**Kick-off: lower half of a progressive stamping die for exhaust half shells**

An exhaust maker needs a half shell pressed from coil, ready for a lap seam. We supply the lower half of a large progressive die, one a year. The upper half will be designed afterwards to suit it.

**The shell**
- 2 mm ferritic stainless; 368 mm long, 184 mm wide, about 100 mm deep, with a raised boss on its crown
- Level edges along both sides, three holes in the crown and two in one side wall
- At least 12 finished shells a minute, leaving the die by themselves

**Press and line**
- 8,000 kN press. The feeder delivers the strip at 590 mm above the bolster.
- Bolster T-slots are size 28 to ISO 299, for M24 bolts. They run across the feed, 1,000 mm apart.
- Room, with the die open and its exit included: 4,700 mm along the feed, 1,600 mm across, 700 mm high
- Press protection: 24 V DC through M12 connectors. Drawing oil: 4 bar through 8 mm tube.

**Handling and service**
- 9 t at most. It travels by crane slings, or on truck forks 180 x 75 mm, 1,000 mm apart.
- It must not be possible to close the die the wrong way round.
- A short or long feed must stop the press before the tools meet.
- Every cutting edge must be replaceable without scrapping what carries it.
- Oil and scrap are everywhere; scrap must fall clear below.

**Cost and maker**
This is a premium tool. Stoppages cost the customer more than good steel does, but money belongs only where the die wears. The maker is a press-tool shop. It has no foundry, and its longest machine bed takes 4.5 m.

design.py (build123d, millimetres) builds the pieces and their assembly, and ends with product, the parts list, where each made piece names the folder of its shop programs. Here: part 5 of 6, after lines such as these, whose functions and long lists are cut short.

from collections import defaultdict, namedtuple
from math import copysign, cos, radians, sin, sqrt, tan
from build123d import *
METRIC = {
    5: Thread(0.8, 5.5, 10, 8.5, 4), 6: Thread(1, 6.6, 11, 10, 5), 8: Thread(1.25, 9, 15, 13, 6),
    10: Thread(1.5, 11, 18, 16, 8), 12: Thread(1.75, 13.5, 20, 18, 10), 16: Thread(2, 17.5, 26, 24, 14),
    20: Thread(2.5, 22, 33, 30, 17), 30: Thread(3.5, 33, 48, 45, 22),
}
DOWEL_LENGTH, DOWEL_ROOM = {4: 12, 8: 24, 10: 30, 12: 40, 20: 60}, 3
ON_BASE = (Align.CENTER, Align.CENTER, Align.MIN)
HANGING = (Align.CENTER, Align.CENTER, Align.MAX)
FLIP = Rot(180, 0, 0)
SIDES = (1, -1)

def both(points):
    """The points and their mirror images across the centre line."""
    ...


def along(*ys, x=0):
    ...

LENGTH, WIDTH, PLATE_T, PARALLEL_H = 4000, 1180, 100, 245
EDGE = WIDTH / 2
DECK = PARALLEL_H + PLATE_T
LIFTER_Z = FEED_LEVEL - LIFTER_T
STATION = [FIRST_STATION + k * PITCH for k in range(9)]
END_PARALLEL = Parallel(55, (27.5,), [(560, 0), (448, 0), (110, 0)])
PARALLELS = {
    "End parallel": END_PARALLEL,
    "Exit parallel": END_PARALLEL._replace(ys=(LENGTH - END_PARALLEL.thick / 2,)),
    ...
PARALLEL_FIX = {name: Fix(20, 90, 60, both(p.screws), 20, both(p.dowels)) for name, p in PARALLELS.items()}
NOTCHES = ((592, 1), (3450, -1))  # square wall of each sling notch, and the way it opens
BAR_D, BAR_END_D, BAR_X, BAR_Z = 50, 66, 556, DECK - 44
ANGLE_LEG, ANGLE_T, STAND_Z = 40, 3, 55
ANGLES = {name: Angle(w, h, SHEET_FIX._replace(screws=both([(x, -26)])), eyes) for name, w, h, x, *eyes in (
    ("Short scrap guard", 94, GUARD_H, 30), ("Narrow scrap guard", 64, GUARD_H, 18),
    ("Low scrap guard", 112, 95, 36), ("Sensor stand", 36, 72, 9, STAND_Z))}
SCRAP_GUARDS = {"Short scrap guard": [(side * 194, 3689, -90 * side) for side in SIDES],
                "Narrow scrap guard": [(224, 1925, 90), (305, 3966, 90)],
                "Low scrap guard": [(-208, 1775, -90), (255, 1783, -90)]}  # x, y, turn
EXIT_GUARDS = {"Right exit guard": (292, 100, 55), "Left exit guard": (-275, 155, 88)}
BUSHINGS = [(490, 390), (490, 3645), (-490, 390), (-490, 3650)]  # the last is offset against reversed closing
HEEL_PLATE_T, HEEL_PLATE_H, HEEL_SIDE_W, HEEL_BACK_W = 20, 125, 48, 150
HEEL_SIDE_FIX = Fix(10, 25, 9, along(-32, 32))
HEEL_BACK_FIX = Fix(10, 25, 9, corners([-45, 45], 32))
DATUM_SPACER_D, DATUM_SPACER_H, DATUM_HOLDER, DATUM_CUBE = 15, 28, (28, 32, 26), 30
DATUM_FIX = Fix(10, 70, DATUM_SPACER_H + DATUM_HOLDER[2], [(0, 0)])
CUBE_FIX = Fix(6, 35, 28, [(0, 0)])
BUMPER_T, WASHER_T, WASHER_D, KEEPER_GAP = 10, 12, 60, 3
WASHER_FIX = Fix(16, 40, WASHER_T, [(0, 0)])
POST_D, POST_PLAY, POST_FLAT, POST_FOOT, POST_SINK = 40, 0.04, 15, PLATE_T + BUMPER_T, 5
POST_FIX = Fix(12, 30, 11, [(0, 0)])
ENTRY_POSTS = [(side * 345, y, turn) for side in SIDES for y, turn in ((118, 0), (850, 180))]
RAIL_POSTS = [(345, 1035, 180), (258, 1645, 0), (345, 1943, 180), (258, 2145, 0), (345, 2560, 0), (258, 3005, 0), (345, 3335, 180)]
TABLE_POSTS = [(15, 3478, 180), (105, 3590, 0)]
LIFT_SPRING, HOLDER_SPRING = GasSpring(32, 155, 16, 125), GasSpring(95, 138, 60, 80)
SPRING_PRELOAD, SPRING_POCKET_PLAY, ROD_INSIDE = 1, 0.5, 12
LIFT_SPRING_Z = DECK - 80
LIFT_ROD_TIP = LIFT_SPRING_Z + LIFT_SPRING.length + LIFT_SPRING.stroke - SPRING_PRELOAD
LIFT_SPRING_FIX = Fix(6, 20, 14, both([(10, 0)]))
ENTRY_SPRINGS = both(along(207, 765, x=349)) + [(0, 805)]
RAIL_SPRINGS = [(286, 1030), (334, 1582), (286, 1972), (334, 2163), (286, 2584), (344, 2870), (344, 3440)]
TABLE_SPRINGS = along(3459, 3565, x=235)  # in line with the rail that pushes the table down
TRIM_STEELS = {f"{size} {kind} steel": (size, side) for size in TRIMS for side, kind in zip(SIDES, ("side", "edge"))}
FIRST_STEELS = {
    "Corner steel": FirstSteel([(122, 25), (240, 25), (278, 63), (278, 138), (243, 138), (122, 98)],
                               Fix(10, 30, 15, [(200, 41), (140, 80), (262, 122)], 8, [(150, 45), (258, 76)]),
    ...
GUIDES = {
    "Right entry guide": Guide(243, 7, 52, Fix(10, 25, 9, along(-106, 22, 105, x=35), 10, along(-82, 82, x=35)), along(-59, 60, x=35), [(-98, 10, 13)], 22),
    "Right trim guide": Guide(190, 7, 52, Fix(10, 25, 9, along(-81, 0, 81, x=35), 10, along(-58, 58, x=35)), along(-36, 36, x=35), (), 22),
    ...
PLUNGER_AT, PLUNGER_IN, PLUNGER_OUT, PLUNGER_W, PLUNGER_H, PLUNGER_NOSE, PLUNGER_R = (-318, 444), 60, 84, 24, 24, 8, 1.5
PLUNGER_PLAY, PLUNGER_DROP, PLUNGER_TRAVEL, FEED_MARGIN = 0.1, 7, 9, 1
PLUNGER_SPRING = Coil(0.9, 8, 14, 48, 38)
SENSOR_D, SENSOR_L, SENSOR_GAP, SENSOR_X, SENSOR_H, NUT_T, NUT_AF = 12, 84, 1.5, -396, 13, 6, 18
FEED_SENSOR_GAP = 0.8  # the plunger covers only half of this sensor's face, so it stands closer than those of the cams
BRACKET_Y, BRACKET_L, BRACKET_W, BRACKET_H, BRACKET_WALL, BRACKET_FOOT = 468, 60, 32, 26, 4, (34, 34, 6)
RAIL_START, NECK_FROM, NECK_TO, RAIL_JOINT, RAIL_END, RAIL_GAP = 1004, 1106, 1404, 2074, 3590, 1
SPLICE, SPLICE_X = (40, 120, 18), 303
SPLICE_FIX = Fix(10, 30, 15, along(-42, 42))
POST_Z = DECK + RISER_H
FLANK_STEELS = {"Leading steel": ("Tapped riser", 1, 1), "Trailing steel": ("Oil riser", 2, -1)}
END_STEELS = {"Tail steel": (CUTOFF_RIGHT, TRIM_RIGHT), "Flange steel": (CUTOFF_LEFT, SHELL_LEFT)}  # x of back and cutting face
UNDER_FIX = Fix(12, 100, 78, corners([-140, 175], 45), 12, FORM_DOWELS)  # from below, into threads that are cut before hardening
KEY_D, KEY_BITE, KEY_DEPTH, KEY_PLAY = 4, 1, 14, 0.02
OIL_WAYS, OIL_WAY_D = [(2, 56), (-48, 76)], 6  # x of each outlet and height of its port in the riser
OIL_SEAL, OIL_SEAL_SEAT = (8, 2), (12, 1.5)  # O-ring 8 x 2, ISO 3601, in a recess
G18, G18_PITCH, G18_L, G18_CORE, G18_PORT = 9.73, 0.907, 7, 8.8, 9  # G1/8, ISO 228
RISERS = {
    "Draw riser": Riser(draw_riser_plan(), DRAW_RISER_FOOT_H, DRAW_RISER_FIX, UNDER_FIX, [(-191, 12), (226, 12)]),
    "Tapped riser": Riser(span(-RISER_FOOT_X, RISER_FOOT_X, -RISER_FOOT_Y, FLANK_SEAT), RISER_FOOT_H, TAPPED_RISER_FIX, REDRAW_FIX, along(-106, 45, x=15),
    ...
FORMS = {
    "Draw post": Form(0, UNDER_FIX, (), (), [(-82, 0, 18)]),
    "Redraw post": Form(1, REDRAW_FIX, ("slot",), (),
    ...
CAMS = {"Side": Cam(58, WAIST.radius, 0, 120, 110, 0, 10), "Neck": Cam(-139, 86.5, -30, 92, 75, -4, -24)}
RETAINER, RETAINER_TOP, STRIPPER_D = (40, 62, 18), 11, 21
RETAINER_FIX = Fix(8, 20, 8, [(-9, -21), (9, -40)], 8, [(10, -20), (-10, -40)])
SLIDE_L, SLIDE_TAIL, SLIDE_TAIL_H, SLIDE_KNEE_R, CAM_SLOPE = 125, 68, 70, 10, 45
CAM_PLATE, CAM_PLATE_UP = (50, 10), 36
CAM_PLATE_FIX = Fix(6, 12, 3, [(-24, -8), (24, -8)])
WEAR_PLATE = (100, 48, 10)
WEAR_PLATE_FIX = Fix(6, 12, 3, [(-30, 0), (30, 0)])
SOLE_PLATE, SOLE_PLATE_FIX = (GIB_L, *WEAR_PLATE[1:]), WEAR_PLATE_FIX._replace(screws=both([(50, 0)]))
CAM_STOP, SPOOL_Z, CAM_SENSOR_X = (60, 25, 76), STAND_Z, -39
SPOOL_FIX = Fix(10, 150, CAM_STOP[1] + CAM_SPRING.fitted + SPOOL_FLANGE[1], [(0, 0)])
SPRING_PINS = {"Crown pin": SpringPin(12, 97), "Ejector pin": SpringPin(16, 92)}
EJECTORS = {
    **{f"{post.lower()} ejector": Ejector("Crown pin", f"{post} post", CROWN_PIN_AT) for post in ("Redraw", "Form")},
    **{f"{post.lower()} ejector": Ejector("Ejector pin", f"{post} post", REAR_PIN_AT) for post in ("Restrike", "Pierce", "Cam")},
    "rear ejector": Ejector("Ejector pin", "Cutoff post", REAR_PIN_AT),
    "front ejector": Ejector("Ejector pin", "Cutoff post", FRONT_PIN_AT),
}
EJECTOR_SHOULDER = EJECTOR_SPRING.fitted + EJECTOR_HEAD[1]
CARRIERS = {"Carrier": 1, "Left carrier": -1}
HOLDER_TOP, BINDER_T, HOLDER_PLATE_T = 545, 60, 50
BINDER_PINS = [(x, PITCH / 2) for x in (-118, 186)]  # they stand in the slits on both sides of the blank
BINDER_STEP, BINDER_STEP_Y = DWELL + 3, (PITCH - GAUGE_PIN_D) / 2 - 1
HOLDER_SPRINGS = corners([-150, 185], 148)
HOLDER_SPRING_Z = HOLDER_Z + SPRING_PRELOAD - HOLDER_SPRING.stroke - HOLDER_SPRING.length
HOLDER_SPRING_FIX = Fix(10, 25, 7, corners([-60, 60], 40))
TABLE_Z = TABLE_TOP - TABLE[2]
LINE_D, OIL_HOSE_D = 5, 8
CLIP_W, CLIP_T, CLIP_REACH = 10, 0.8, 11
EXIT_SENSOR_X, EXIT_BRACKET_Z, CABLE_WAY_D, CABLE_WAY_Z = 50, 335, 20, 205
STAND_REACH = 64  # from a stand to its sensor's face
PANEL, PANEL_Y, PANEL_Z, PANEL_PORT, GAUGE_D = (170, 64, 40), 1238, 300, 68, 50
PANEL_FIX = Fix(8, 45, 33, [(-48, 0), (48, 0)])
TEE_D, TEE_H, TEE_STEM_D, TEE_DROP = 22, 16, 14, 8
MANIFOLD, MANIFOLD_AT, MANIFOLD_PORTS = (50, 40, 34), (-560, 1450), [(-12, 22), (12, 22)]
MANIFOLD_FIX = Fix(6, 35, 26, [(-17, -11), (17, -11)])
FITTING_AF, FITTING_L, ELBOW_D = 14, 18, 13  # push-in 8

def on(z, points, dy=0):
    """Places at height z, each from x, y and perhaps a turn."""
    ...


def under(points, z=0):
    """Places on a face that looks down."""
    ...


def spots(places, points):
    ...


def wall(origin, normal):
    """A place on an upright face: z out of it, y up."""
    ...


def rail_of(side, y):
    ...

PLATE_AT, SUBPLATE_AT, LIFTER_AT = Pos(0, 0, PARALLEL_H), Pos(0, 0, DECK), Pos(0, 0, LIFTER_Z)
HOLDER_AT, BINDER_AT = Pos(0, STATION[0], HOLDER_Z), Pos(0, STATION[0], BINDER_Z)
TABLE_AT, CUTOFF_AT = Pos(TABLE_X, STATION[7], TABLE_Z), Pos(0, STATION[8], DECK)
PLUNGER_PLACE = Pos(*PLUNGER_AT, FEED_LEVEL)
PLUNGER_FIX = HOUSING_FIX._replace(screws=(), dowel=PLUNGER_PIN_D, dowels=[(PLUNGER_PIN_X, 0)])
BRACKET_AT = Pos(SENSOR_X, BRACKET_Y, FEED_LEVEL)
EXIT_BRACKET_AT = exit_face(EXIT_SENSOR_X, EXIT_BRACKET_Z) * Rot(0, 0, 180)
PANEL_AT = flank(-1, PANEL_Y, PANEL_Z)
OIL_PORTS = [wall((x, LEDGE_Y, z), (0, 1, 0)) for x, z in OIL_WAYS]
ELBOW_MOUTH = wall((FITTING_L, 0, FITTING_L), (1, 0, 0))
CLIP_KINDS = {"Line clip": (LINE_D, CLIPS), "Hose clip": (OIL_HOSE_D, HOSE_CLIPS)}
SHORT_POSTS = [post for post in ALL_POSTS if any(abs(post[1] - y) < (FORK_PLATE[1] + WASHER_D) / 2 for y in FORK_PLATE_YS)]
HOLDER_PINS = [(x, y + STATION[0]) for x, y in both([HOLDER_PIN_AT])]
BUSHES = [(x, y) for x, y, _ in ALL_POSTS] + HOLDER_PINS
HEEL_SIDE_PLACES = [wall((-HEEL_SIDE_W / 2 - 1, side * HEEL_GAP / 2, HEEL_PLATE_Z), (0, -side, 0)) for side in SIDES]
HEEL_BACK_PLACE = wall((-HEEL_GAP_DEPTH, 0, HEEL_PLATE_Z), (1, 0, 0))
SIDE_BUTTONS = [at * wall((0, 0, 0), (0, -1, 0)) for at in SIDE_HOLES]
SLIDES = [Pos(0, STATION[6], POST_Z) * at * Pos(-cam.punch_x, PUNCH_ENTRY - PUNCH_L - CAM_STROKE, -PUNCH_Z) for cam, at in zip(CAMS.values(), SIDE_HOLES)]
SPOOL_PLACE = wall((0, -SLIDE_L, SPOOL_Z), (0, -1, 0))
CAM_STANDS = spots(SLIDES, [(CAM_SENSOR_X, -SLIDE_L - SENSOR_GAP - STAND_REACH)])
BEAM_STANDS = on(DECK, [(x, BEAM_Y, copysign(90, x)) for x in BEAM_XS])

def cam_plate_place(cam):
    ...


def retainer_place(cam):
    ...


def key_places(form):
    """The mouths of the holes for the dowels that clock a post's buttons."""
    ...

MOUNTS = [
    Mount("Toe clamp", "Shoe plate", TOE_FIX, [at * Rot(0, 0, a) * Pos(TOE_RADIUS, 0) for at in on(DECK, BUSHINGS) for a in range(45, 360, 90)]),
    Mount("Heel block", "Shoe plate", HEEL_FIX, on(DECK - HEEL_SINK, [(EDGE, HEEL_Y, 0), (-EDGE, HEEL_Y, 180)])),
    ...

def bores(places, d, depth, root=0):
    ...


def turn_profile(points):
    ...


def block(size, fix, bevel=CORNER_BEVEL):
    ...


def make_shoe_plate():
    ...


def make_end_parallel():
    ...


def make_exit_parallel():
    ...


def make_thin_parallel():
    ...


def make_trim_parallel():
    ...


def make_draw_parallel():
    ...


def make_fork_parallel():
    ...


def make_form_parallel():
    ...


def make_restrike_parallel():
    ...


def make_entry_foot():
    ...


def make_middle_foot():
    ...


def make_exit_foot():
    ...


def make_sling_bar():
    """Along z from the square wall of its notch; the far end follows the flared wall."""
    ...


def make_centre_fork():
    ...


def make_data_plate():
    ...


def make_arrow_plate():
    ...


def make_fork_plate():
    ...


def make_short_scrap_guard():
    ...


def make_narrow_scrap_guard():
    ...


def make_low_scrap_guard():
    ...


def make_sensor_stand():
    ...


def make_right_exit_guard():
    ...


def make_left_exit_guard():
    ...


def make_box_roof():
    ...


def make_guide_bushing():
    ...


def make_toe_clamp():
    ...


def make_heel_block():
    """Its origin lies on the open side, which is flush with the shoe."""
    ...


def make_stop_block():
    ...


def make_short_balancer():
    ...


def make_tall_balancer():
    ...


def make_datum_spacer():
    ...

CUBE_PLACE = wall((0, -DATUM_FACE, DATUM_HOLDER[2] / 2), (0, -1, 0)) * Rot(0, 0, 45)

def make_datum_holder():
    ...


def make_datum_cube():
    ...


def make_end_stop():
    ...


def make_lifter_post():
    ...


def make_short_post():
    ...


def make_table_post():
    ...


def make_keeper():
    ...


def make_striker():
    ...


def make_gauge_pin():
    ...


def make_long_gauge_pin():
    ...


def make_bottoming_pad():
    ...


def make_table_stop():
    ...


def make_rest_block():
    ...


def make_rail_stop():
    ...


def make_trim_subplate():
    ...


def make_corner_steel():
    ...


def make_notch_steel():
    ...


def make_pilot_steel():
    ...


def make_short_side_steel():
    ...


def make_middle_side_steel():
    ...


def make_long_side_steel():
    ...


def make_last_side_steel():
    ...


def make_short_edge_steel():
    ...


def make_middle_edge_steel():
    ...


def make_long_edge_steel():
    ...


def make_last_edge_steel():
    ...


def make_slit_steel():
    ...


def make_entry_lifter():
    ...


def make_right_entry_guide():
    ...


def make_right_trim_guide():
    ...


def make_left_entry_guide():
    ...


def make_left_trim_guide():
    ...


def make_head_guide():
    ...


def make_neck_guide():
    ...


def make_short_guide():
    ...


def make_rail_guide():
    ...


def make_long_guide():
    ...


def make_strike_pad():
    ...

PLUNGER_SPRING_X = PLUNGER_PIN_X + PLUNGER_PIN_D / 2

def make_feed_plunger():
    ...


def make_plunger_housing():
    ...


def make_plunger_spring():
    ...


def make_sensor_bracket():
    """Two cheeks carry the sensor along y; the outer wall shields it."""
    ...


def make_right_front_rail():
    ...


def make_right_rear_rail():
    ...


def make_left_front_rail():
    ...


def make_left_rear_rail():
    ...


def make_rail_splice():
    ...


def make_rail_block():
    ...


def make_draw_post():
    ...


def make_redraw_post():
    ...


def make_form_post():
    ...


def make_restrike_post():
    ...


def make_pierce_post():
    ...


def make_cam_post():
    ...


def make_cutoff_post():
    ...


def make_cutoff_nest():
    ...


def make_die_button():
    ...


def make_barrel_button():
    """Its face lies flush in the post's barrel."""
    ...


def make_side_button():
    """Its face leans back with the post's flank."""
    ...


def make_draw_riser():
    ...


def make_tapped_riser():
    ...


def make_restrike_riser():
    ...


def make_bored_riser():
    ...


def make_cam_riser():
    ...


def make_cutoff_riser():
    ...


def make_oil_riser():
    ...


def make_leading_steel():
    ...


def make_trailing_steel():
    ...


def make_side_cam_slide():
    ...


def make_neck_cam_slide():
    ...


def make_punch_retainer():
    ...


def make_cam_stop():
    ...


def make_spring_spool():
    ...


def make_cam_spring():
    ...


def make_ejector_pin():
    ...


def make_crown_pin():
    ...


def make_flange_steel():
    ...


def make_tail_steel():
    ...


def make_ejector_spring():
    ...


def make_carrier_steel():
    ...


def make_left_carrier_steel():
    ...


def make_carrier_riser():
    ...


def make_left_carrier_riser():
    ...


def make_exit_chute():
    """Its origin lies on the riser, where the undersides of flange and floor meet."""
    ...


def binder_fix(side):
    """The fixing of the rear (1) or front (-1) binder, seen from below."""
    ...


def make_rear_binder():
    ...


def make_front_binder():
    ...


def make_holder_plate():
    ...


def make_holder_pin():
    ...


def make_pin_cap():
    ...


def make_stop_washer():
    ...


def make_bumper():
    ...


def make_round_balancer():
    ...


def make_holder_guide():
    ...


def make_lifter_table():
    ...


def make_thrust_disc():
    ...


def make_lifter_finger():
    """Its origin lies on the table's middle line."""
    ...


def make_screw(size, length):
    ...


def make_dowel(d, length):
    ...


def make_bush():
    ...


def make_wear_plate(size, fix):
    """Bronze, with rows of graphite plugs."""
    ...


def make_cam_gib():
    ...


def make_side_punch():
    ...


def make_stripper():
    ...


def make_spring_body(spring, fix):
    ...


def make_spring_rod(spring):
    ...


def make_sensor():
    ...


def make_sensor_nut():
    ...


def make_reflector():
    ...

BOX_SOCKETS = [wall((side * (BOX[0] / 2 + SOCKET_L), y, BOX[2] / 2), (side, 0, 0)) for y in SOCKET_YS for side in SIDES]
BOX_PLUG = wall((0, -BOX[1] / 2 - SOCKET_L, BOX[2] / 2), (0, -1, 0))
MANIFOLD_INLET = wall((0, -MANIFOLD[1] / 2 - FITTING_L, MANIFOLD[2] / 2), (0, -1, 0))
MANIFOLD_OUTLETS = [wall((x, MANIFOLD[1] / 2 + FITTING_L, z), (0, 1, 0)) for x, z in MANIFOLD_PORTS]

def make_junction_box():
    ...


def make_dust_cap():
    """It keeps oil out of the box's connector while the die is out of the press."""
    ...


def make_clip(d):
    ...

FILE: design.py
def make_gas_panel():
    with BuildPart() as p:
        add(block(PANEL, PANEL_FIX))
        with Locations((0, 0, PANEL[2])):
            Cylinder(GAUGE_D / 2, 14, align=ON_BASE)
        with Locations(*on(PANEL[2], both([(PANEL_PORT, 12)]))):
            Cylinder(FITTING_AF / 2, 12, align=ON_BASE)  # charging valve and burst disc
    return p.part


def make_gas_tee():
    with BuildPart() as p:
        turn_profile([(0, -G18_L), (G18 / 2, -G18_L), (G18 / 2, 0), (TEE_STEM_D / 2, 0), (TEE_STEM_D / 2, TEE_DROP), (0, TEE_DROP)])
        with Locations((0, 0, TEE_DROP)):
            Box(TEE_D, TEE_H, TEE_H, align=ON_BASE)
    return p.part


def make_oil_manifold():
    with BuildPart() as p:
        add(block(MANIFOLD, MANIFOLD_FIX, 1.5))
        with Locations(*MANIFOLD_OUTLETS, MANIFOLD_INLET):
            Cylinder(FITTING_AF / 2, FITTING_L, align=HANGING)
        bores([MANIFOLD_INLET], OIL_HOSE_D, FITTING_L)
    return p.part


def make_oil_seal():
    bore, cord = OIL_SEAL
    with BuildPart() as p:
        Torus((bore + cord) / 2, cord / 2)
    return p.part


def make_oil_fitting():
    with BuildPart() as p:
        with BuildSketch():
            RegularPolygon(FITTING_AF / 2, 6, major_radius=False)
        extrude(amount=FITTING_L + FITTING_AF / 2)
        Cylinder(G18 / 2, G18_L, align=HANGING)
        with Locations(ELBOW_MOUTH):
            Cylinder(ELBOW_D / 2, FITTING_L, align=HANGING)
        bores([Pos(0, 0, FITTING_L + OIL_WAY_D / 2 + 1)], OIL_WAY_D + 0.5, FITTING_L + G18_L + OIL_WAY_D)
        bores([ELBOW_MOUTH], OIL_WAY_D, FITTING_L)
    return p.part


# ---------------------------------------------------------------- copies, in the order of assembly
PLACES, BODIES, JOINS, ORDER = defaultdict(list), defaultdict(list, frame=[]), [], []
BODY_OF = {"Entry lifter": "entry lifter", "Holder plate": "blank holder", "Lifter table": "part lifter",
           **{rail_of(side, y): f"{word} rail" for side, word in zip(SIDES, ("right", "left")) for y in (RAIL_START, RAIL_END)}}
CAM_BODIES = {f"{name.lower()} cam": at for name, at in zip(CAMS, SLIDES)}
RISER_AT = {at.position.Y: m.piece for m in MOUNTS if m.piece in RISERS for at in m.places}


def outward(place):
    return [round(v, 6) + 0.0 for v in place.z_axis.direction]


def named(piece, places, body="frame"):
    first = len(PLACES[piece]) + 1
    PLACES[piece] += places
    names = [f"{piece}-{first + k}" for k in range(len(places))]
    BODIES[body] += names
    return names


def put(piece, places, body="frame", travel=350, steps=ORDER, way=None):
    """Copies that come in along their own z, or the way given; those from one side share a step."""
    names, by_way = named(piece, places, body), defaultdict(list)
    for name, at in zip(names, places):
        by_way[tuple(way or outward(at))].append(name)
    steps += [{"put": copies, "from": list(side), "travel": travel} for side, copies in by_way.items()]
    return names


def press(piece, places, host, body="frame", travel=100, steps=ORDER):
    JOINS.extend([name, host, "press"] for name in put(piece, places, body, travel, steps))


def pin(fix, places, host, body="frame", steps=ORDER):
    if fix.dowels:
        length = DOWEL_LENGTH[fix.dowel]
        press(f"Dowel {fix.dowel}x{length}", [at * Pos(0, 0, -length / 2) for at in spots(places, fix.dowels)], host, body, length, steps)


def screw(fix, places, body="frame", steps=ORDER, sunk=50):
    put(f"Screw M{fix.size}x{fix.length}", [at * Pos(0, 0, fix.seat) for at in spots(places, fix.screws)], body, fix.length + sunk, steps)


def fit(*pieces, hosts=None, steps=ORDER, travel=350):
    """Dowels, then the pieces, then their screws."""
    for piece in pieces:
        by_host = defaultdict(list)
        for m in MOUNTS:
            if m.piece == piece and (hosts is None or m.host in hosts):
                by_host[m.host] += m.places
                fix = m.fix
        for host, places in by_host.items():
            body = BODY_OF.get(host, "frame")
            pin(fix, places, f"{host}-1", body, steps)
            put(piece, places, body, travel, steps)
            screw(fix, places, body, steps)


def places_of(piece):
    return [at for m in MOUNTS if m.piece == piece for at in m.places]


def lower_in(group, steps):
    ORDER.extend([{"group": group, "steps": steps}, {"put": [f"@{group}"], "from": [0, 0, 1], "travel": 400}])


def from_below(piece, places, drop, body="frame"):
    """Copies that are brought between two parallels, along under the plate, and up into place."""
    for name, at in zip(named(piece, places, body), places):
        y = at.position.Y
        nearest = min((v for row in PARALLELS.values() for v in row.ys), key=lambda v: abs(v - y))
        aside = nearest + (85 if y > nearest else -85) - y
        way = {"path": [[0, 0, -drop], [0, aside, 0], [0, 0, -60]]} if abs(y - nearest) < 75 else {"from": [0, 0, -1], "travel": drop + 60}
        ORDER.append({"put": [name], **way})


def screw_from_below(fix, places, body="frame"):
    from_below(f"Screw M{fix.size}x{fix.length}", [at * Pos(0, 0, fix.seat) for at in spots(places, fix.screws)], fix.length + 12, body)


def gas_springs(name, spring, places, body):
    """Body and rod go in as one unit."""
    rods = [at * Pos(0, 0, spring.length + spring.stroke - SPRING_PRELOAD) for at in places]
    units = list(zip(named(f"{name} body", places), named(f"{name} rod", rods, body)))
    ORDER.extend({"put": list(unit), "from": [0, 0, 1], "travel": 350} for unit in units)
    return units


def bumpers(points, body):
    ends = on(PARALLEL_H - BUMPER_T, [at[:2] for at in points])
    from_below("Bumper", ends, 20, body)
    from_below("Stop washer", [at * FLIP for at in ends], 10, body)
    screw_from_below(WASHER_FIX, [at * FLIP for at in ends], body)


def build_shoe():
    for name, row in PARALLELS.items():
        for copy, y in zip(put(name, on(0, along(*row.ys))), row.ys):
            pin(PARALLEL_FIX[name], [Pos(0, y, PARALLEL_H)], copy)
    steps = []
    put("Shoe plate", [PLATE_AT], steps=steps)
    for side in SIDES:
        bars = [Plane((side * BAR_X, y, BAR_Z), x_dir=(side, 0, 0), z_dir=(0, way, 0)).location for y, way in NOTCHES]
        JOINS.extend([bar, "Shoe plate-1", "weld"] for bar in put("Sling bar", bars, travel=100, steps=steps, way=(0, 0, -1)))  # MAG, ground smooth
    lower_in("shoe plate", steps)
    for name, row in PARALLELS.items():
        screw(PARALLEL_FIX[name], on(PARALLEL_H, along(*row.ys)))
    press("Bush", on(DECK, BUSHES), "Shoe plate-1")
    put("Guide bushing", on(DECK, BUSHINGS))
    fit("Toe clamp", "Heel block")
    for piece, fix, places in (("Heel back plate", HEEL_BACK_FIX, [HEEL_BACK_PLACE]), ("Heel side plate", HEEL_SIDE_FIX, HEEL_SIDE_PLACES)):
        places = [heel * at for heel in places_of("Heel block") for at in places]
        put(piece, places, travel=100)
        screw(fix, places, sunk=15)

def build_station(station):
    """A post that is screwed from below joins its riser on the bench, and so do the steels on a riser's sides."""
    names, y = [name for name, form in FORMS.items() if form.station == station], STATION[station]
    name, form = names[0], FORMS[names[0]]
    piece, base, top = RISER_AT[y], Pos(0, y, DECK), Pos(0, y, POST_Z)
    bench, post = [], []
    (host,) = put(piece, [base], steps=bench)
    for steel, _, fix, places in (m for m in MOUNTS if m.host == piece and m.piece in END_STEELS | FLANK_STEELS):
        pin(fix, places, host, steps=bench)
        put(steel, [top], travel=50, steps=bench, way=outward(places[0]))
        screw(fix, places, steps=bench)
    if "oil" in form.details:
        put("Oil seal", on(POST_Z - OIL_SEAL_SEAT[1] / 2, [(x, y) for x, _ in OIL_WAYS]), travel=20, steps=post)
    for body, row in EJECTORS.items():
        if row.post == name:
            put("Ejector spring", [top * Pos(*row.at)], travel=100, steps=post)
            put(row.kind, [top * Pos(*row.at, EJECTOR_SHOULDER)], body, 100, post)
    for part in names:
        fix = FORMS[part].fix
        pin(fix, [top], host, steps=post)
        put(part, [top], steps=post)
        screw(fix, [top * FLIP if fix is UNDER_FIX else top], steps=post)
    if form.fix is UNDER_FIX:
        bench, post = bench + post, []
    pin(RISERS[piece].fix, [base], "Shoe plate-1")
    if len(bench) > 1:
        lower_in(name.lower(), bench)
    else:
        ORDER.extend(bench)
    screw(RISERS[piece].fix, [base])
    ORDER.extend(post)
    for at in key_places(form):
        press(f"Dowel {KEY_D}x{DOWEL_LENGTH[KEY_D]}", [top * at * Pos(0, 0, -KEY_DEPTH)], f"{name}-1")
    press("Barrel button" if "keyed" in form.details else "Die button", [top * Pos(*at) for at in form.buttons], f"{name}-1")
    if "cams" in form.details:
        press("Side button", [top * at for at in SIDE_BUTTONS], f"{name}-1")


def build_stations():
    fit("Trim subplate", *FIRST_STEELS, *TRIM_STEELS, "Slit steel", "Bottoming pad")
    for station in sorted({form.station for form in FORMS.values()}):
        build_station(station)
    fit("Oil manifold", "Hose clip")
    put("Oil fitting", [PLACES["Oil riser"][0] * port for port in OIL_PORTS], travel=20)
    fit(*(f"{name} {kind}" for name in CARRIERS for kind in ("riser", "steel")), "End stop")


def build_cams():
    """A slide is fitted out on the bench and pushed into its gibs from behind; the stop follows, and the spring on its spool."""
    fit("Sole plate", "Cam gib")
    for (name, cam), (body, at) in zip(CAMS.items(), CAM_BODIES.items()):
        steps, plate, nose = [], at * cam_plate_place(cam), at * retainer_place(cam)
        (slide,) = put(f"{name} cam slide", [at], body, steps=steps)
        put(f"{name} cam plate", [plate], body, 100, steps)
        screw(CAM_PLATE_FIX, [plate], body, steps)
        pin(RETAINER_FIX, [nose], slide, body, steps)
        (punch,) = put("Side punch", [nose], body, 100, steps)
        put("Punch retainer", [nose], body, 100, steps)
        screw(RETAINER_FIX, [nose], body, steps)
        press("Stripper", [nose * Pos(0, 0, RETAINER[2])], punch, body, steps=steps)
        ORDER.extend([{"group": body, "steps": steps}, {"put": [f"@{body}"], "from": outward(at * SPOOL_PLACE), "travel": SLIDE_L + 20}])
    fit("Cam stop")
    for body, at in CAM_BODIES.items():
        steps, tail = [], at * SPOOL_PLACE
        put("Cam spring", [tail * Pos(0, 0, CAM_STOP[1])], travel=20, steps=steps)
        put("Spring spool", [tail], body, SPOOL_FIX.length, steps)
        screw(SPOOL_FIX, [tail], body, steps)
        ORDER.extend([{"group": f"{body} return", "steps": steps}, {"put": [f"@{body} return"], "from": outward(tail), "travel": 2 * CAM_STOP[1]}])


def build_holder():
    body, steps = "blank holder", []
    units = gas_springs("Holder gas spring", HOLDER_SPRING, on(HOLDER_SPRING_Z, HOLDER_SPRINGS, STATION[0]), body)
    screw(HOLDER_SPRING_FIX, places_of("Holder gas spring body"))
    put("Holder plate", [HOLDER_AT], body, steps=steps)
    for side, piece, gauge, step in ((1, "Rear binder", "Gauge pin", 0), (-1, "Front binder", "Long gauge pin", BINDER_STEP)):
        pin(binder_fix(-side), [BINDER_AT], "Holder plate-1", body, steps)
        put(piece, [BINDER_AT], body, steps=steps)
        screw(binder_fix(side), [BINDER_AT * FLIP], body, steps)
        press(gauge, on(HOLDER_TOP - step, [(x, side * y) for x, y in BINDER_PINS], STATION[0]), f"{piece}-1", body, steps=steps)
    put("Holder pin", on(PARALLEL_H - BUMPER_T, HOLDER_PINS), body, steps=steps)
    fit("Pin cap", "Wear plate", "Round balancer", hosts=["Holder plate"], steps=steps)
    lower_in(body, steps)
    bumpers(HOLDER_PINS, body)
    put("Gas tee", [at * FLIP for at in PLACES["Holder gas spring body"]], travel=100)
    JOINS.extend(["Holder plate-1", rod, "rests"] for _, rod in units)
    fit("Holder guide")
    return {body: units}


def lifter_on_posts(piece, posts, springs):
    """A lifter takes its strikers on the bench, and is then screwed on its posts."""
    body, steps = BODY_OF[piece], []
    put(piece, [LIFTER_AT], body, steps=steps)
    press("Striker", under(springs, LIFTER_Z), f"{piece}-1", body, steps=steps)
    lower_in(piece.lower(), steps)
    screw(POST_FIX, on(LIFTER_Z + POST_SINK, posts), body)


def build_lifters():
    layout = {"entry lifter": (ENTRY_POSTS, ENTRY_SPRINGS),
              "right rail": (RAIL_POSTS, RAIL_SPRINGS),
              "left rail": ([(-x, y, turn) for x, y, turn in RAIL_POSTS], [(-x, y) for x, y in RAIL_SPRINGS]),
              "part lifter": (TABLE_POSTS, TABLE_SPRINGS)}
    fit("Rail stop", "Rest block", "Table stop")
    for body, (posts, _) in layout.items():
        put("Table post" if body == "part lifter" else "Lifter post", on(DECK, [at for at in posts if at not in SHORT_POSTS]), body)
        put("Short post", on(DECK, [at for at in posts if at in SHORT_POSTS]), body)
    fit("Keeper")
    for body, (posts, _) in layout.items():
        bumpers([at for at in posts if at not in SHORT_POSTS], body)
    units = {body: gas_springs("Lifter gas spring", LIFT_SPRING, on(LIFT_SPRING_Z, springs), body) for body, (_, springs) in layout.items()}
    screw_from_below(LIFT_SPRING_FIX, [at * FLIP for at in PLACES["Lifter gas spring body"]])
    steps = []
    put("Lifter table", [TABLE_AT], "part lifter", steps=steps)
    press("Thrust disc", under(TABLE_SPRINGS, LIFT_ROD_TIP), "Lifter table-1", "part lifter", steps=steps)
    fit("Lifter finger", "Strike pad", hosts=["Lifter table"], steps=steps)
    lower_in("part lifter", steps)
    screw(POST_FIX, on(TABLE_Z + POST_SINK, TABLE_POSTS), "part lifter")
    lifter_on_posts("Entry lifter", *layout["entry lifter"])
    for side, body in zip(SIDES, ("right rail", "left rail")):
        for piece in (rail_of(side, RAIL_START), rail_of(side, RAIL_END)):
            lifter_on_posts(piece, *([at for at in points if rail_of(side, at[1]) == piece] for points in layout[body]))
        put("Rail splice", [Pos(side * SPLICE_X, RAIL_JOINT, LIFTER_Z - SPLICE[2])], body, 120, way=(side, 0, 0))
        screw(SPLICE_FIX, [Pos(side * SPLICE_X, RAIL_JOINT, LIFTER_Z)], body)
    rods = [rod for body in layout for _, rod in units[body]]
    strikers = [f"{piece}-{k + 1}" for piece in ("Striker", "Thrust disc") for k in range(len(PLACES[piece]))]
    JOINS.extend([striker, rod, "rests"] for striker, rod in zip(strikers, rods))
    fit(*GUIDES, "Rail block")
    fit("Strike pad", hosts=["Entry lifter"])
    return units


SENSOR_TARGET = PLUNGER_AT[1] + PLUNGER_W / 2 - BRACKET_Y


def build_sensors():
    body = "entry lifter"
    pin(PLUNGER_FIX, [PLUNGER_PLACE], "Entry lifter-1", body)
    stop_pin = BODIES[body][-1]
    put("Plunger spring", [PLUNGER_PLACE * wall((PLUNGER_SPRING_X, 0, PLUNGER_SPRING.outer / 2), (1, 0, 0))], body, 20, way=(0, 0, 1))
    put("Feed plunger", [PLUNGER_PLACE * Pos(0, 0, PLUNGER_PLAY)], "feed plunger")
    fit("Plunger housing", "Sensor bracket")
    for sensor, bracket, gap, body in (("Sensor", BRACKET_AT, FEED_SENSOR_GAP, body), ("Exit sensor", EXIT_BRACKET_AT, SENSOR_GAP, "frame")):
        face, inner, outer = (bracket * wall((0, y, SENSOR_H), (0, 1, 0)) for y in (SENSOR_TARGET + gap, BRACKET_L - BRACKET_WALL - NUT_T, BRACKET_L))
        put("Sensor nut", [inner], body, 40, way=outward(bracket))
        put(sensor, [face], body, 90)
        put("Sensor nut", [outer], body, 30)
    return stop_pin


def build_stands():
    """These and the guards on the deck go in before the rails cover them."""
    def on_axis(stands, y, way):
        return [at * wall((0, y, STAND_Z), (0, way, 0)) for at in stands]

    fit("Sensor stand", *SCRAP_GUARDS, travel=150)
    for sensor, stands in (("Sensor", CAM_STANDS), ("Beam sensor", BEAM_STANDS[:1])):
        put("Sensor nut", on_axis(stands, 0, 1), travel=20)
        put(sensor, on_axis(stands, STAND_REACH, -1), travel=STAND_REACH + 2 * ANGLE_T)
    put("Reflector", on_axis(BEAM_STANDS[1:], 0, 1), travel=20)
    put("Sensor nut", on_axis(CAM_STANDS + BEAM_STANDS, -ANGLE_T, -1), travel=20)


def build_trimmings():
    fit("Short balancer", "Tall balancer", "Stop block")
    datums = places_of("Datum spacer")
    holders = [at * Pos(0, 0, DATUM_SPACER_H) for at in datums]
    put("Datum spacer", datums)
    for k, at in enumerate(holders):
        steps = []
        put("Datum holder", [at], steps=steps)
        put("Datum cube", [at * CUBE_PLACE], travel=40, steps=steps)
        screw(CUBE_FIX, [at * CUBE_PLACE], steps=steps)
        lower_in(f"datum {k + 1}", steps)
    screw(DATUM_FIX, datums)
    fit("Centre fork", "Arrow plate", "Data plate", "Fork plate", *EXIT_GUARDS, "Exit chute", "Junction box", "Box roof", "Gas panel", travel=170)
    put("Dust cap", [at * BOX_PLUG for at in places_of("Junction box")], travel=20)
    fit("Line clip", travel=30)


build_shoe()
build_stations()
build_cams()
build_stands()
SPRING_UNITS = build_holder() | build_lifters()
PLUNGER_PIN = build_sensors()
build_trimmings()


def line_end(copy, place, by):
    return {"on": copy, "by": by, "at": list(place.position), "out": outward(place)}


def line_clips(name):
    """The holds c1, c2 and so on of a line."""
    holds = {}
    for kind, (d, lines) in CLIP_KINDS.items():
        for k, place in enumerate(lines.get(name, ()), 1):
            at = place * Pos(0, 0, d / 2 + CLIP_T)
            holds[f"c{k}"] = {"by": f"{kind}-{PLACES[kind].index(place) + 1}", "at": list(at.position), "along": list(at.y_axis.direction)}
    return holds


def sensor_cable(name, sensor, number, box, socket, run):
    cores = [["+24V", "1", "1", "brown", 0.1], ["0V", "3", "3", "blue", 0.1], [name.split()[0].upper(), "4", "4", "black", 0.05]]
    return {"name": name,
            "ends": {"sensor": line_end(f"{sensor}-{number}", PLACES[sensor][number - 1] * Pos(0, 0, SENSOR_L), "lead"),
                     "box": line_end(f"Junction box-{box}", PLACES["Junction box"][box - 1] * BOX_SOCKETS[socket], "M12 4") | {"keyed": "label"}},
            "holds": line_clips(name),
            "runs": [["sensor", *run, "box"]],
            "cables": [{"kind": "3x0.34 PUR drag chain cable", "d": LINE_D, "from": "sensor", "to": "box", "cores": cores}]}


def hose(name, kind, d, a, b, run):
    return {"name": name, "ends": {"a": line_end(*a, "fitting"), "b": line_end(*b, "fitting")}, "holds": line_clips(name),
            "runs": [["a", *run, "b"]], "cables": [{"kind": kind, "d": d, "from": "a", "to": "b"}]}


def over_edge(y, to_y, to_z):
    """Points that lead a cable over the deck's left edge and down toward its socket."""
    return [[-EDGE - 5, y, DECK + 10], [-EDGE - 32, (y + to_y) / 2, DECK - 32], [-EDGE - 22, to_y, to_z]]


def tee_port(number, side):
    return f"Gas tee-{number}", wall((PLACES["Gas tee"][number - 1] * Pos(side * TEE_D / 2, 0, TEE_DROP + TEE_H / 2)).position, (side, 0, 0))


# Supplies. 24 V DC, fused at 0.5 A in the press's die protection unit, comes to the connector under each junction box. The feed sensor
# reaches its input through the front left box, the cam sensors and the beam through the rear left one, the exit sensor through the right one.
# Nitrogen at 150 bar goes from the panel to each pair of holder springs. Drawing oil at 4 bar goes from the manifold to the form post.
GAS_HOSE, OIL_HOSE = "nitrogen micro hose DN2", "grey PU hose 8x6"
HARNESSES = [
    sensor_cable("Feed sensor cable", "Sensor", 3, 2, 1,
                 [365, [-404, 600, 555], [-406, 540, 475], [-408, 500, 410], "c1", 65, "c2", 280, *over_edge(486, 530, 230)]),
    sensor_cable("Exit sensor cable", "Exit sensor", 1, 1, 1,
                 [245, [EXIT_SENSOR_X, LENGTH + 22, 225], *([EXIT_SENSOR_X, y, CABLE_WAY_Z] for y in (LENGTH, LENGTH - END_PARALLEL.thick)),
                  "c1", 142, "c2", 175, [150, 3625, 240], "c3", 88, "c4", 230, "c5", 93, "c6", 90]),
    sensor_cable("Side cam cable", "Sensor", 1, 3, 0, [185, "c1", 215, "c2", 260, "c3", 265, *over_edge(2705, 2740, 225)]),
    sensor_cable("Neck cam cable", "Sensor", 2, 3, 2, [195, "c1", 140, "c2", 210, *over_edge(2745, 2762, 258)]),
    sensor_cable("Beam cable", "Beam sensor", 1, 3, 3, [200, [-385, 3385, 385], "c1", 135, "c2", 195, "c3", 210, *over_edge(3050, 3038, 258)]),
    *(hose(f"Gas feed {k}", GAS_HOSE, LINE_D, ("Gas panel-1", PANEL_AT * wall((-side * PANEL_PORT, -PANEL[1] / 2, PANEL[2] / 2), (0, -1, 0))),
           tee_port(k, -1), [length, "c1", 240]) for k, side, length in zip((1, 2), SIDES, (270, 290))),
    *(hose(f"Gas link {k}", GAS_HOSE, LINE_D, tee_port(k, 1), tee_port(k + 2, -1), [320]) for k in (1, 2)),
    *(hose(f"Oil line {k + 1}", OIL_HOSE, OIL_HOSE_D, ("Oil manifold-1", PLACES["Oil manifold"][0] * MANIFOLD_OUTLETS[1 - k]),
           (f"Oil fitting-{k + 1}", PLACES["Oil fitting"][k] * ELBOW_MOUTH), run) | {"after": f"Oil fitting-{k + 1}"}
      for k, run in enumerate(([250, "c1", 230, "c2", 400, [-225, 1975, 392], [-160, 2036, 401]], [270, "c1", 225, "c2", 375, [-237, 1975, 408], [-170, 2036, 421]]))),
]


def copies(piece, shape):
    return [at * shape for at in PLACES[piece]]


if __name__ == "__main__":
    assembly = Compound(children=[
        *copies("End parallel", make_end_parallel()),  # End parallel
        *copies("Exit parallel", make_exit_parallel()),  # Exit parallel
        *copies("Thin parallel", make_thin_parallel()),  # Thin parallel
        *copies("Trim parallel", make_trim_parallel()),  # Trim parallel
        *copies("Draw parallel", make_draw_parallel()),  # Draw parallel
        *copies("Fork parallel", make_fork_parallel()),  # Fork parallel
        *copies("Form parallel", make_form_parallel()),  # Form parallel
        *copies("Restrike parallel", make_restrike_parallel()),  # Restrike parallel
        *copies("Entry foot", make_entry_foot()),  # Entry foot
        *copies("Middle foot", make_middle_foot()),  # Middle foot
        *copies("Exit foot", make_exit_foot()),  # Exit foot
        *copies("Shoe plate", make_shoe_plate()),  # Shoe plate
        *copies("Sling bar", make_sling_bar()),  # Sling bar
        *copies("Bush", make_bush()),  # Bush
        *copies("Guide bushing", make_guide_bushing()),  # Guide bushing
        *copies("Toe clamp", make_toe_clamp()),  # Toe clamp
        *copies("Heel block", make_heel_block()),  # Heel block
        *copies("Heel back plate", make_wear_plate((HEEL_BACK_W, HEEL_PLATE_H, HEEL_PLATE_T), HEEL_BACK_FIX)),  # Heel back plate
        *copies("Heel side plate", make_wear_plate((HEEL_SIDE_W, HEEL_PLATE_H, HEEL_PLATE_T), HEEL_SIDE_FIX)),  # Heel side plate
        *copies("Trim subplate", make_trim_subplate()),  # Trim subplate
        *copies("Corner steel", make_corner_steel()),  # Corner steel
        *copies("Notch steel", make_notch_steel()),  # Notch steel
        *copies("Pilot steel", make_pilot_steel()),  # Pilot steel
        *copies("Short side steel", make_short_side_steel()),  # Short side steel
        *copies("Short edge steel", make_short_edge_steel()),  # Short edge steel
        *copies("Middle side steel", make_middle_side_steel()),  # Middle side steel
        *copies("Middle edge steel", make_middle_edge_steel()),  # Middle edge steel
        *copies("Long side steel", make_long_side_steel()),  # Long side steel
        *copies("Long edge steel", make_long_edge_steel()),  # Long edge steel
        *copies("Last side steel", make_last_side_steel()),  # Last side steel
        *copies("Last edge steel", make_last_edge_steel()),  # Last edge steel
        *copies("Slit steel", make_slit_steel()),  # Slit steel
        *copies("Bottoming pad", make_bottoming_pad()),  # Bottoming pad
        *copies("Tapped riser", make_tapped_riser()),  # Tapped riser
        *copies("Oil riser", make_oil_riser()),  # Oil riser
        *copies("Leading steel", make_leading_steel()),  # Leading steel
        *copies("Trailing steel", make_trailing_steel()),  # Trailing steel
        *copies("Oil seal", make_oil_seal()),  # Oil seal
        *copies("Draw riser", make_draw_riser()),  # Draw riser
        *copies("Draw post", make_draw_post()),  # Draw post
        *copies("Die button", make_die_button()),  # Die button
        *copies("Barrel button", make_barrel_button()),  # Barrel button
        *copies("Redraw post", make_redraw_post()),  # Redraw post
        *copies("Gauge pin", make_gauge_pin()),  # Gauge pin
        *copies("Long gauge pin", make_long_gauge_pin()),  # Long gauge pin
        *copies("Form post", make_form_post()),  # Form post
        *copies("Restrike riser", make_restrike_riser()),  # Restrike riser
        *copies("Bored riser", make_bored_riser()),  # Bored riser
        *copies("Restrike post", make_restrike_post()),  # Restrike post
        *copies("Pierce post", make_pierce_post()),  # Pierce post
        *copies("Cam post", make_cam_post()),  # Cam post
        *copies("Cutoff post", make_cutoff_post()),  # Cutoff post
        *copies("Cutoff nest", make_cutoff_nest()),  # Cutoff nest
        *copies("Oil manifold", make_oil_manifold()),  # Oil manifold
        *copies("Oil fitting", make_oil_fitting()),  # Oil fitting
        *copies("Cam riser", make_cam_riser()),  # Cam riser
        *copies("Cutoff riser", make_cutoff_riser()),  # Cutoff riser
        *copies("Side button", make_side_button()),  # Side button
        *copies("Ejector spring", make_ejector_spring()),  # Ejector spring
        *copies("Ejector pin", make_ejector_pin()),  # Ejector pin
        *copies("Crown pin", make_crown_pin()),  # Crown pin
        *copies("Flange steel", make_flange_steel()),  # Flange steel
        *copies("Tail steel", make_tail_steel()),  # Tail steel
        *copies("Carrier riser", make_carrier_riser()),  # Carrier riser
        *copies("Carrier steel", make_carrier_steel()),  # Carrier steel
        *copies("Left carrier riser", make_left_carrier_riser()),  # Left carrier riser
        *copies("Left carrier steel", make_left_carrier_steel()),  # Left carrier steel
        *copies("End stop", make_end_stop()),  # End stop
        *copies("Wear plate", make_wear_plate(WEAR_PLATE, WEAR_PLATE_FIX)),  # Wear plate
        *copies("Sole plate", make_wear_plate(SOLE_PLATE, SOLE_PLATE_FIX)),  # Sole plate
        *copies("Cam gib", make_cam_gib()),  # Cam gib
        *copies("Side cam slide", make_side_cam_slide()),  # Side cam slide
        *copies("Neck cam slide", make_neck_cam_slide()),  # Neck cam slide
        *copies("Side cam plate", make_wear_plate((CAMS["Side"].plate, *CAM_PLATE), CAM_PLATE_FIX)),  # Side cam plate
        *copies("Neck cam plate", make_wear_plate((CAMS["Neck"].plate, *CAM_PLATE), CAM_PLATE_FIX)),  # Neck cam plate
        *copies("Side punch", make_side_punch()),  # Side punch
        *copies("Punch retainer", make_punch_retainer()),  # Punch retainer
        *copies("Stripper", make_stripper()),  # Stripper
        *copies("Cam stop", make_cam_stop()),  # Cam stop
        *copies("Cam spring", make_cam_spring()),  # Cam spring
        *copies("Spring spool", make_spring_spool()),  # Spring spool
        *copies("Holder gas spring body", make_spring_body(HOLDER_SPRING, HOLDER_SPRING_FIX)),  # Holder gas spring body
        *copies("Holder gas spring rod", make_spring_rod(HOLDER_SPRING)),  # Holder gas spring rod
        *copies("Holder plate", make_holder_plate()),  # Holder plate
        *copies("Rear binder", make_rear_binder()),  # Rear binder
        *copies("Front binder", make_front_binder()),  # Front binder
        *copies("Holder pin", make_holder_pin()),  # Holder pin
        *copies("Pin cap", make_pin_cap()),  # Pin cap
        *copies("Round balancer", make_round_balancer()),  # Round balancer
        *copies("Bumper", make_bumper()),  # Bumper
        *copies("Stop washer", make_stop_washer()),  # Stop washer
        *copies("Gas tee", make_gas_tee()),  # Gas tee
        *copies("Holder guide", make_holder_guide()),  # Holder guide
        *copies("Rail stop", make_rail_stop()),  # Rail stop
        *copies("Rest block", make_rest_block()),  # Rest block
        *copies("Table stop", make_table_stop()),  # Table stop
        *copies("Lifter post", make_lifter_post()),  # Lifter post
        *copies("Short post", make_short_post()),  # Short post
        *copies("Table post", make_table_post()),  # Table post
        *copies("Keeper", make_keeper()),  # Keeper
        *copies("Lifter gas spring body", make_spring_body(LIFT_SPRING, LIFT_SPRING_FIX)),  # Lifter gas spring body
        *copies("Lifter gas spring rod", make_spring_rod(LIFT_SPRING)),  # Lifter gas spring rod
        *copies("Lifter table", make_lifter_table()),  # Lifter table
        *copies("Thrust disc", make_thrust_disc()),  # Thrust disc
        *copies("Entry lifter", make_entry_lifter()),  # Entry lifter
        *copies("Striker", make_striker()),  # Striker
        *copies("Right front rail", make_right_front_rail()),  # Right front rail
        *copies("Right rear rail", make_right_rear_rail()),  # Right rear rail
        *copies("Rail splice", make_rail_splice()),  # Rail splice
        *copies("Left front rail", make_left_front_rail()),  # Left front rail
        *copies("Left rear rail", make_left_rear_rail()),  # Left rear rail
        *copies("Lifter finger", make_lifter_finger()),  # Lifter finger
        *copies("Right entry guide", make_right_entry_guide()),  # Right entry guide
        *copies("Right trim guide", make_right_trim_guide()),  # Right trim guide
        *copies("Left entry guide", make_left_entry_guide()),  # Left entry guide
        *copies("Left trim guide", make_left_trim_guide()),  # Left trim guide
        *copies("Head guide", make_head_guide()),  # Head guide
        *copies("Neck guide", make_neck_guide()),  # Neck guide
        *copies("Short guide", make_short_guide()),  # Short guide
        *copies("Rail guide", make_rail_guide()),  # Rail guide
        *copies("Long guide", make_long_guide()),  # Long guide
        *copies("Rail block", make_rail_block()),  # Rail block
        *copies("Strike pad", make_strike_pad()),  # Strike pad
        *copies("Feed plunger", make_feed_plunger()),  # Feed plunger
        *copies("Plunger spring", make_plunger_spring()),  # Plunger spring
        *copies("Plunger housing", make_plunger_housing()),  # Plunger housing
        *copies("Sensor bracket", make_sensor_bracket()),  # Sensor bracket
        *copies("Sensor nut", make_sensor_nut()),  # Sensor nut
        *copies("Sensor", make_sensor()),  # Sensor
        *copies("Sensor stand", make_sensor_stand()),  # Sensor stand
        *copies("Beam sensor", make_sensor()),  # Beam sensor
        *copies("Exit sensor", make_sensor()),  # Exit sensor
        *copies("Reflector", make_reflector()),  # Reflector
        *copies("Short balancer", make_short_balancer()),  # Short balancer
        *copies("Tall balancer", make_tall_balancer()),  # Tall balancer
        *copies("Stop block", make_stop_block()),  # Stop block
        *copies("Datum spacer", make_datum_spacer()),  # Datum spacer
        *copies("Datum holder", make_datum_holder()),  # Datum holder
        *copies("Datum cube", make_datum_cube()),  # Datum cube
        *copies("Centre fork", make_centre_fork()),  # Centre fork
        *copies("Arrow plate", make_arrow_plate()),  # Arrow plate
        *copies("Data plate", make_data_plate()),  # Data plate

        *copies("Fork plate", make_fork_plate()),  # Fork plate
        *copies("Short scrap guard", make_short_scrap_guard()),  # Short scrap guard
        *copies("Narrow scrap guard", make_narrow_scrap_guard()),  # Narrow scrap guard
        *copies("Low scrap guard", make_low_scrap_guard()),  # Low scrap guard
        *copies("Right exit guard", make_right_exit_guard()),  # Right exit guard
        *copies("Left exit guard", make_left_exit_guard()),  # Left exit guard
        *copies("Exit chute", make_exit_chute()),  # Exit chute
        *copies("Junction box", make_junction_box()),  # Junction box
        *copies("Dust cap", make_dust_cap()),  # Dust cap
        *copies("Box roof", make_box_roof()),  # Box roof
        *copies("Gas panel", make_gas_panel()),  # Gas panel
        *copies("Line clip", make_clip(LINE_D)),  # Line clip
        *copies("Hose clip", make_clip(OIL_HOSE_D)),  # Hose clip
        *copies("Dowel 4x12", make_dowel(4, 12)),  # Dowel 4x12
        *copies("Dowel 8x24", make_dowel(8, 24)),  # Dowel 8x24
        *copies("Dowel 10x30", make_dowel(10, 30)),  # Dowel 10x30
        *copies("Dowel 12x40", make_dowel(12, 40)),  # Dowel 12x40
        *copies("Dowel 20x60", make_dowel(20, 60)),  # Dowel 20x60
        *copies("Screw M5x10", make_screw(5, 10)),  # Screw M5x10
        *copies("Screw M5x16", make_screw(5, 16)),  # Screw M5x16
        *copies("Screw M5x35", make_screw(5, 35)),  # Screw M5x35
        *copies("Screw M6x12", make_screw(6, 12)),  # Screw M6x12
        *copies("Screw M6x20", make_screw(6, 20)),  # Screw M6x20
        *copies("Screw M6x35", make_screw(6, 35)),  # Screw M6x35
        *copies("Screw M8x16", make_screw(8, 16)),  # Screw M8x16
        *copies("Screw M8x20", make_screw(8, 20)),  # Screw M8x20
        *copies("Screw M8x25", make_screw(8, 25)),  # Screw M8x25
        *copies("Screw M8x30", make_screw(8, 30)),  # Screw M8x30
        *copies("Screw M8x35", make_screw(8, 35)),  # Screw M8x35
        *copies("Screw M8x40", make_screw(8, 40)),  # Screw M8x40
        *copies("Screw M8x45", make_screw(8, 45)),  # Screw M8x45
        *copies("Screw M10x25", make_screw(10, 25)),  # Screw M10x25
        *copies("Screw M10x30", make_screw(10, 30)),  # Screw M10x30
        *copies("Screw M10x40", make_screw(10, 40)),  # Screw M10x40
        *copies("Screw M10x70", make_screw(10, 70)),  # Screw M10x70
        *copies("Screw M10x150", make_screw(10, 150)),  # Screw M10x150
        *copies("Screw M12x30", make_screw(12, 30)),  # Screw M12x30
        *copies("Screw M12x40", make_screw(12, 40)),  # Screw M12x40
        *copies("Screw M12x60", make_screw(12, 60)),  # Screw M12x60
        *copies("Screw M12x100", make_screw(12, 100)),  # Screw M12x100
        *copies("Screw M12x140", make_screw(12, 140)),  # Screw M12x140
        *copies("Screw M16x40", make_screw(16, 40)),  # Screw M16x40
        *copies("Screw M16x100", make_screw(16, 100)),  # Screw M16x100
        *copies("Screw M16x120", make_screw(16, 120)),  # Screw M16x120
        *copies("Screw M20x90", make_screw(20, 90)),  # Screw M20x90
        *copies("Screw M20x130", make_screw(20, 130)),  # Screw M20x130
    ])

    STEEL, POLISHED, BLACK, RED, YELLOW = "steel", "polished steel", "blackened steel", "#dc241c paint", "#f0ae35 paint"
    MADE = [
        ("structural steel S355", STEEL, ["Shoe plate", "Sling bar"]),
        ("mild steel S235", RED, [*PARALLELS]),
        ("mild steel S235", STEEL, ["Box roof"]),
        ("steel DC01", "white paint", ["Arrow plate", "Data plate"]),
        ("structural steel S355", YELLOW, [*ANGLES, *EXIT_GUARDS]),
        ("stainless steel 304", STEEL, ["Exit chute"]),
        ("steel C45", "#b02020 paint", ["Stop block"]),
        ("steel C45", YELLOW, ["Short balancer", "Tall balancer", "Round balancer", "Rail block", "Table stop", "Bottoming pad", "Sensor bracket", "Fork plate"]),
        ("steel C45", STEEL, ["Heel block", "Centre fork", "Datum spacer", "Datum holder", "Datum cube", "End stop", "Trim subplate",
                              "Strike pad", "Plunger housing", "Rail splice", *RISERS, "Carrier riser", "Left carrier riser", "Cam stop", "Spring spool",
                              "Pin cap", "Stop washer", "Holder guide", "Lifter table", "Rest block", "Rail stop"]),
        ("tool steel P20", STEEL, ["Entry lifter", "Right front rail", "Right rear rail", "Left front rail", "Left rear rail", "Lifter finger",
                                   "Holder plate", "Side cam slide", "Neck cam slide", "Punch retainer", "Toe clamp"]),
        ("tool steel O1", STEEL, [*GUIDES, "Keeper", "Striker", "Thrust disc", "Gauge pin", "Long gauge pin", "Feed plunger", *SPRING_PINS]),
        ("tool steel D2", STEEL, [*FIRST_STEELS, *TRIM_STEELS, "Slit steel", *FLANK_STEELS, "Carrier steel", "Left carrier steel",
                                  *END_STEELS, "Front binder", "Rear binder", "Die button", "Barrel button", "Side button"]),
        ("tool steel D2", POLISHED, [*FORMS]),
        ("case-hardening steel 16MnCr5", POLISHED, ["Guide bushing", "Lifter post", "Short post", "Table post", "Holder pin"]),
        ("spring steel", STEEL, ["Plunger spring", "Cam spring", "Ejector spring"]),
    ]

    def spring_unit(name, spring, fix, bar, grams):
        bought = f"nitrogen gas spring cylinder {spring.d} x {spring.stroke} stroke, {bar} bar"
        threads = [{"male": False, "d": fix.size, "pitch": METRIC[fix.size].pitch, "from": [x, y, 0], "to": [x, y, fix.length - fix.seat + 2]} for x, y in fix.screws]
        if spring is HOLDER_SPRING:
            bought, threads = f"{bought}, with front flange", [{"male": False, "d": G18, "pitch": G18_PITCH, "from": [0, 0, 0], "to": [0, 0, G18_PORT]}]
        return {f"{name} body": {"bought": bought, "material": "steel", "finish": BLACK, "grams": grams[0], "threads": threads},
                f"{name} rod": {"bought": bought, "material": "steel", "finish": "chrome", "grams": grams[1]}}

    def bronze(what):
        return {"bought": f"graphite bronze {what}", "material": "bronze CuAl10", "finish": "bronze"}

    def plugged(size):
        return {"bought": f"hardened steel wear plate {size} with graphite plugs", "material": "steel", "finish": STEEL}

    def sensor(kind):
        return {"bought": f"{kind} sensor M12x1 PNP 24 V 0.3 W", "material": "brass", "finish": "nickel", "grams": 45,
                "threads": [{"male": True, "d": SENSOR_D, "pitch": 1, "from": [0, 0, SENSOR_L], "to": [0, 0, 0]}]}

    G18_MALE = [{"male": True, "d": G18, "pitch": G18_PITCH, "from": [0, 0, 0], "to": [0, 0, -G18_L]}]
    pieces = {name: {"folder": name.lower().replace(" ", "_"), "material": material, "finish": finish} for material, finish, names in MADE for name in names}
    pieces |= {name: {"bought": f"ISO4762 {name.split()[1]}", "finish": BLACK} for name in PLACES if name.startswith("Screw")}
    pieces |= {name: {"bought": f"ISO2338 {name.split()[1]}"} for name in PLACES if name.startswith("Dowel")}
    pieces |= spring_unit("Lifter gas spring", LIFT_SPRING, LIFT_SPRING_FIX, 50, (430, 210))
    pieces |= spring_unit("Holder gas spring", HOLDER_SPRING, HOLDER_SPRING_FIX, 150, (4600, 2000))
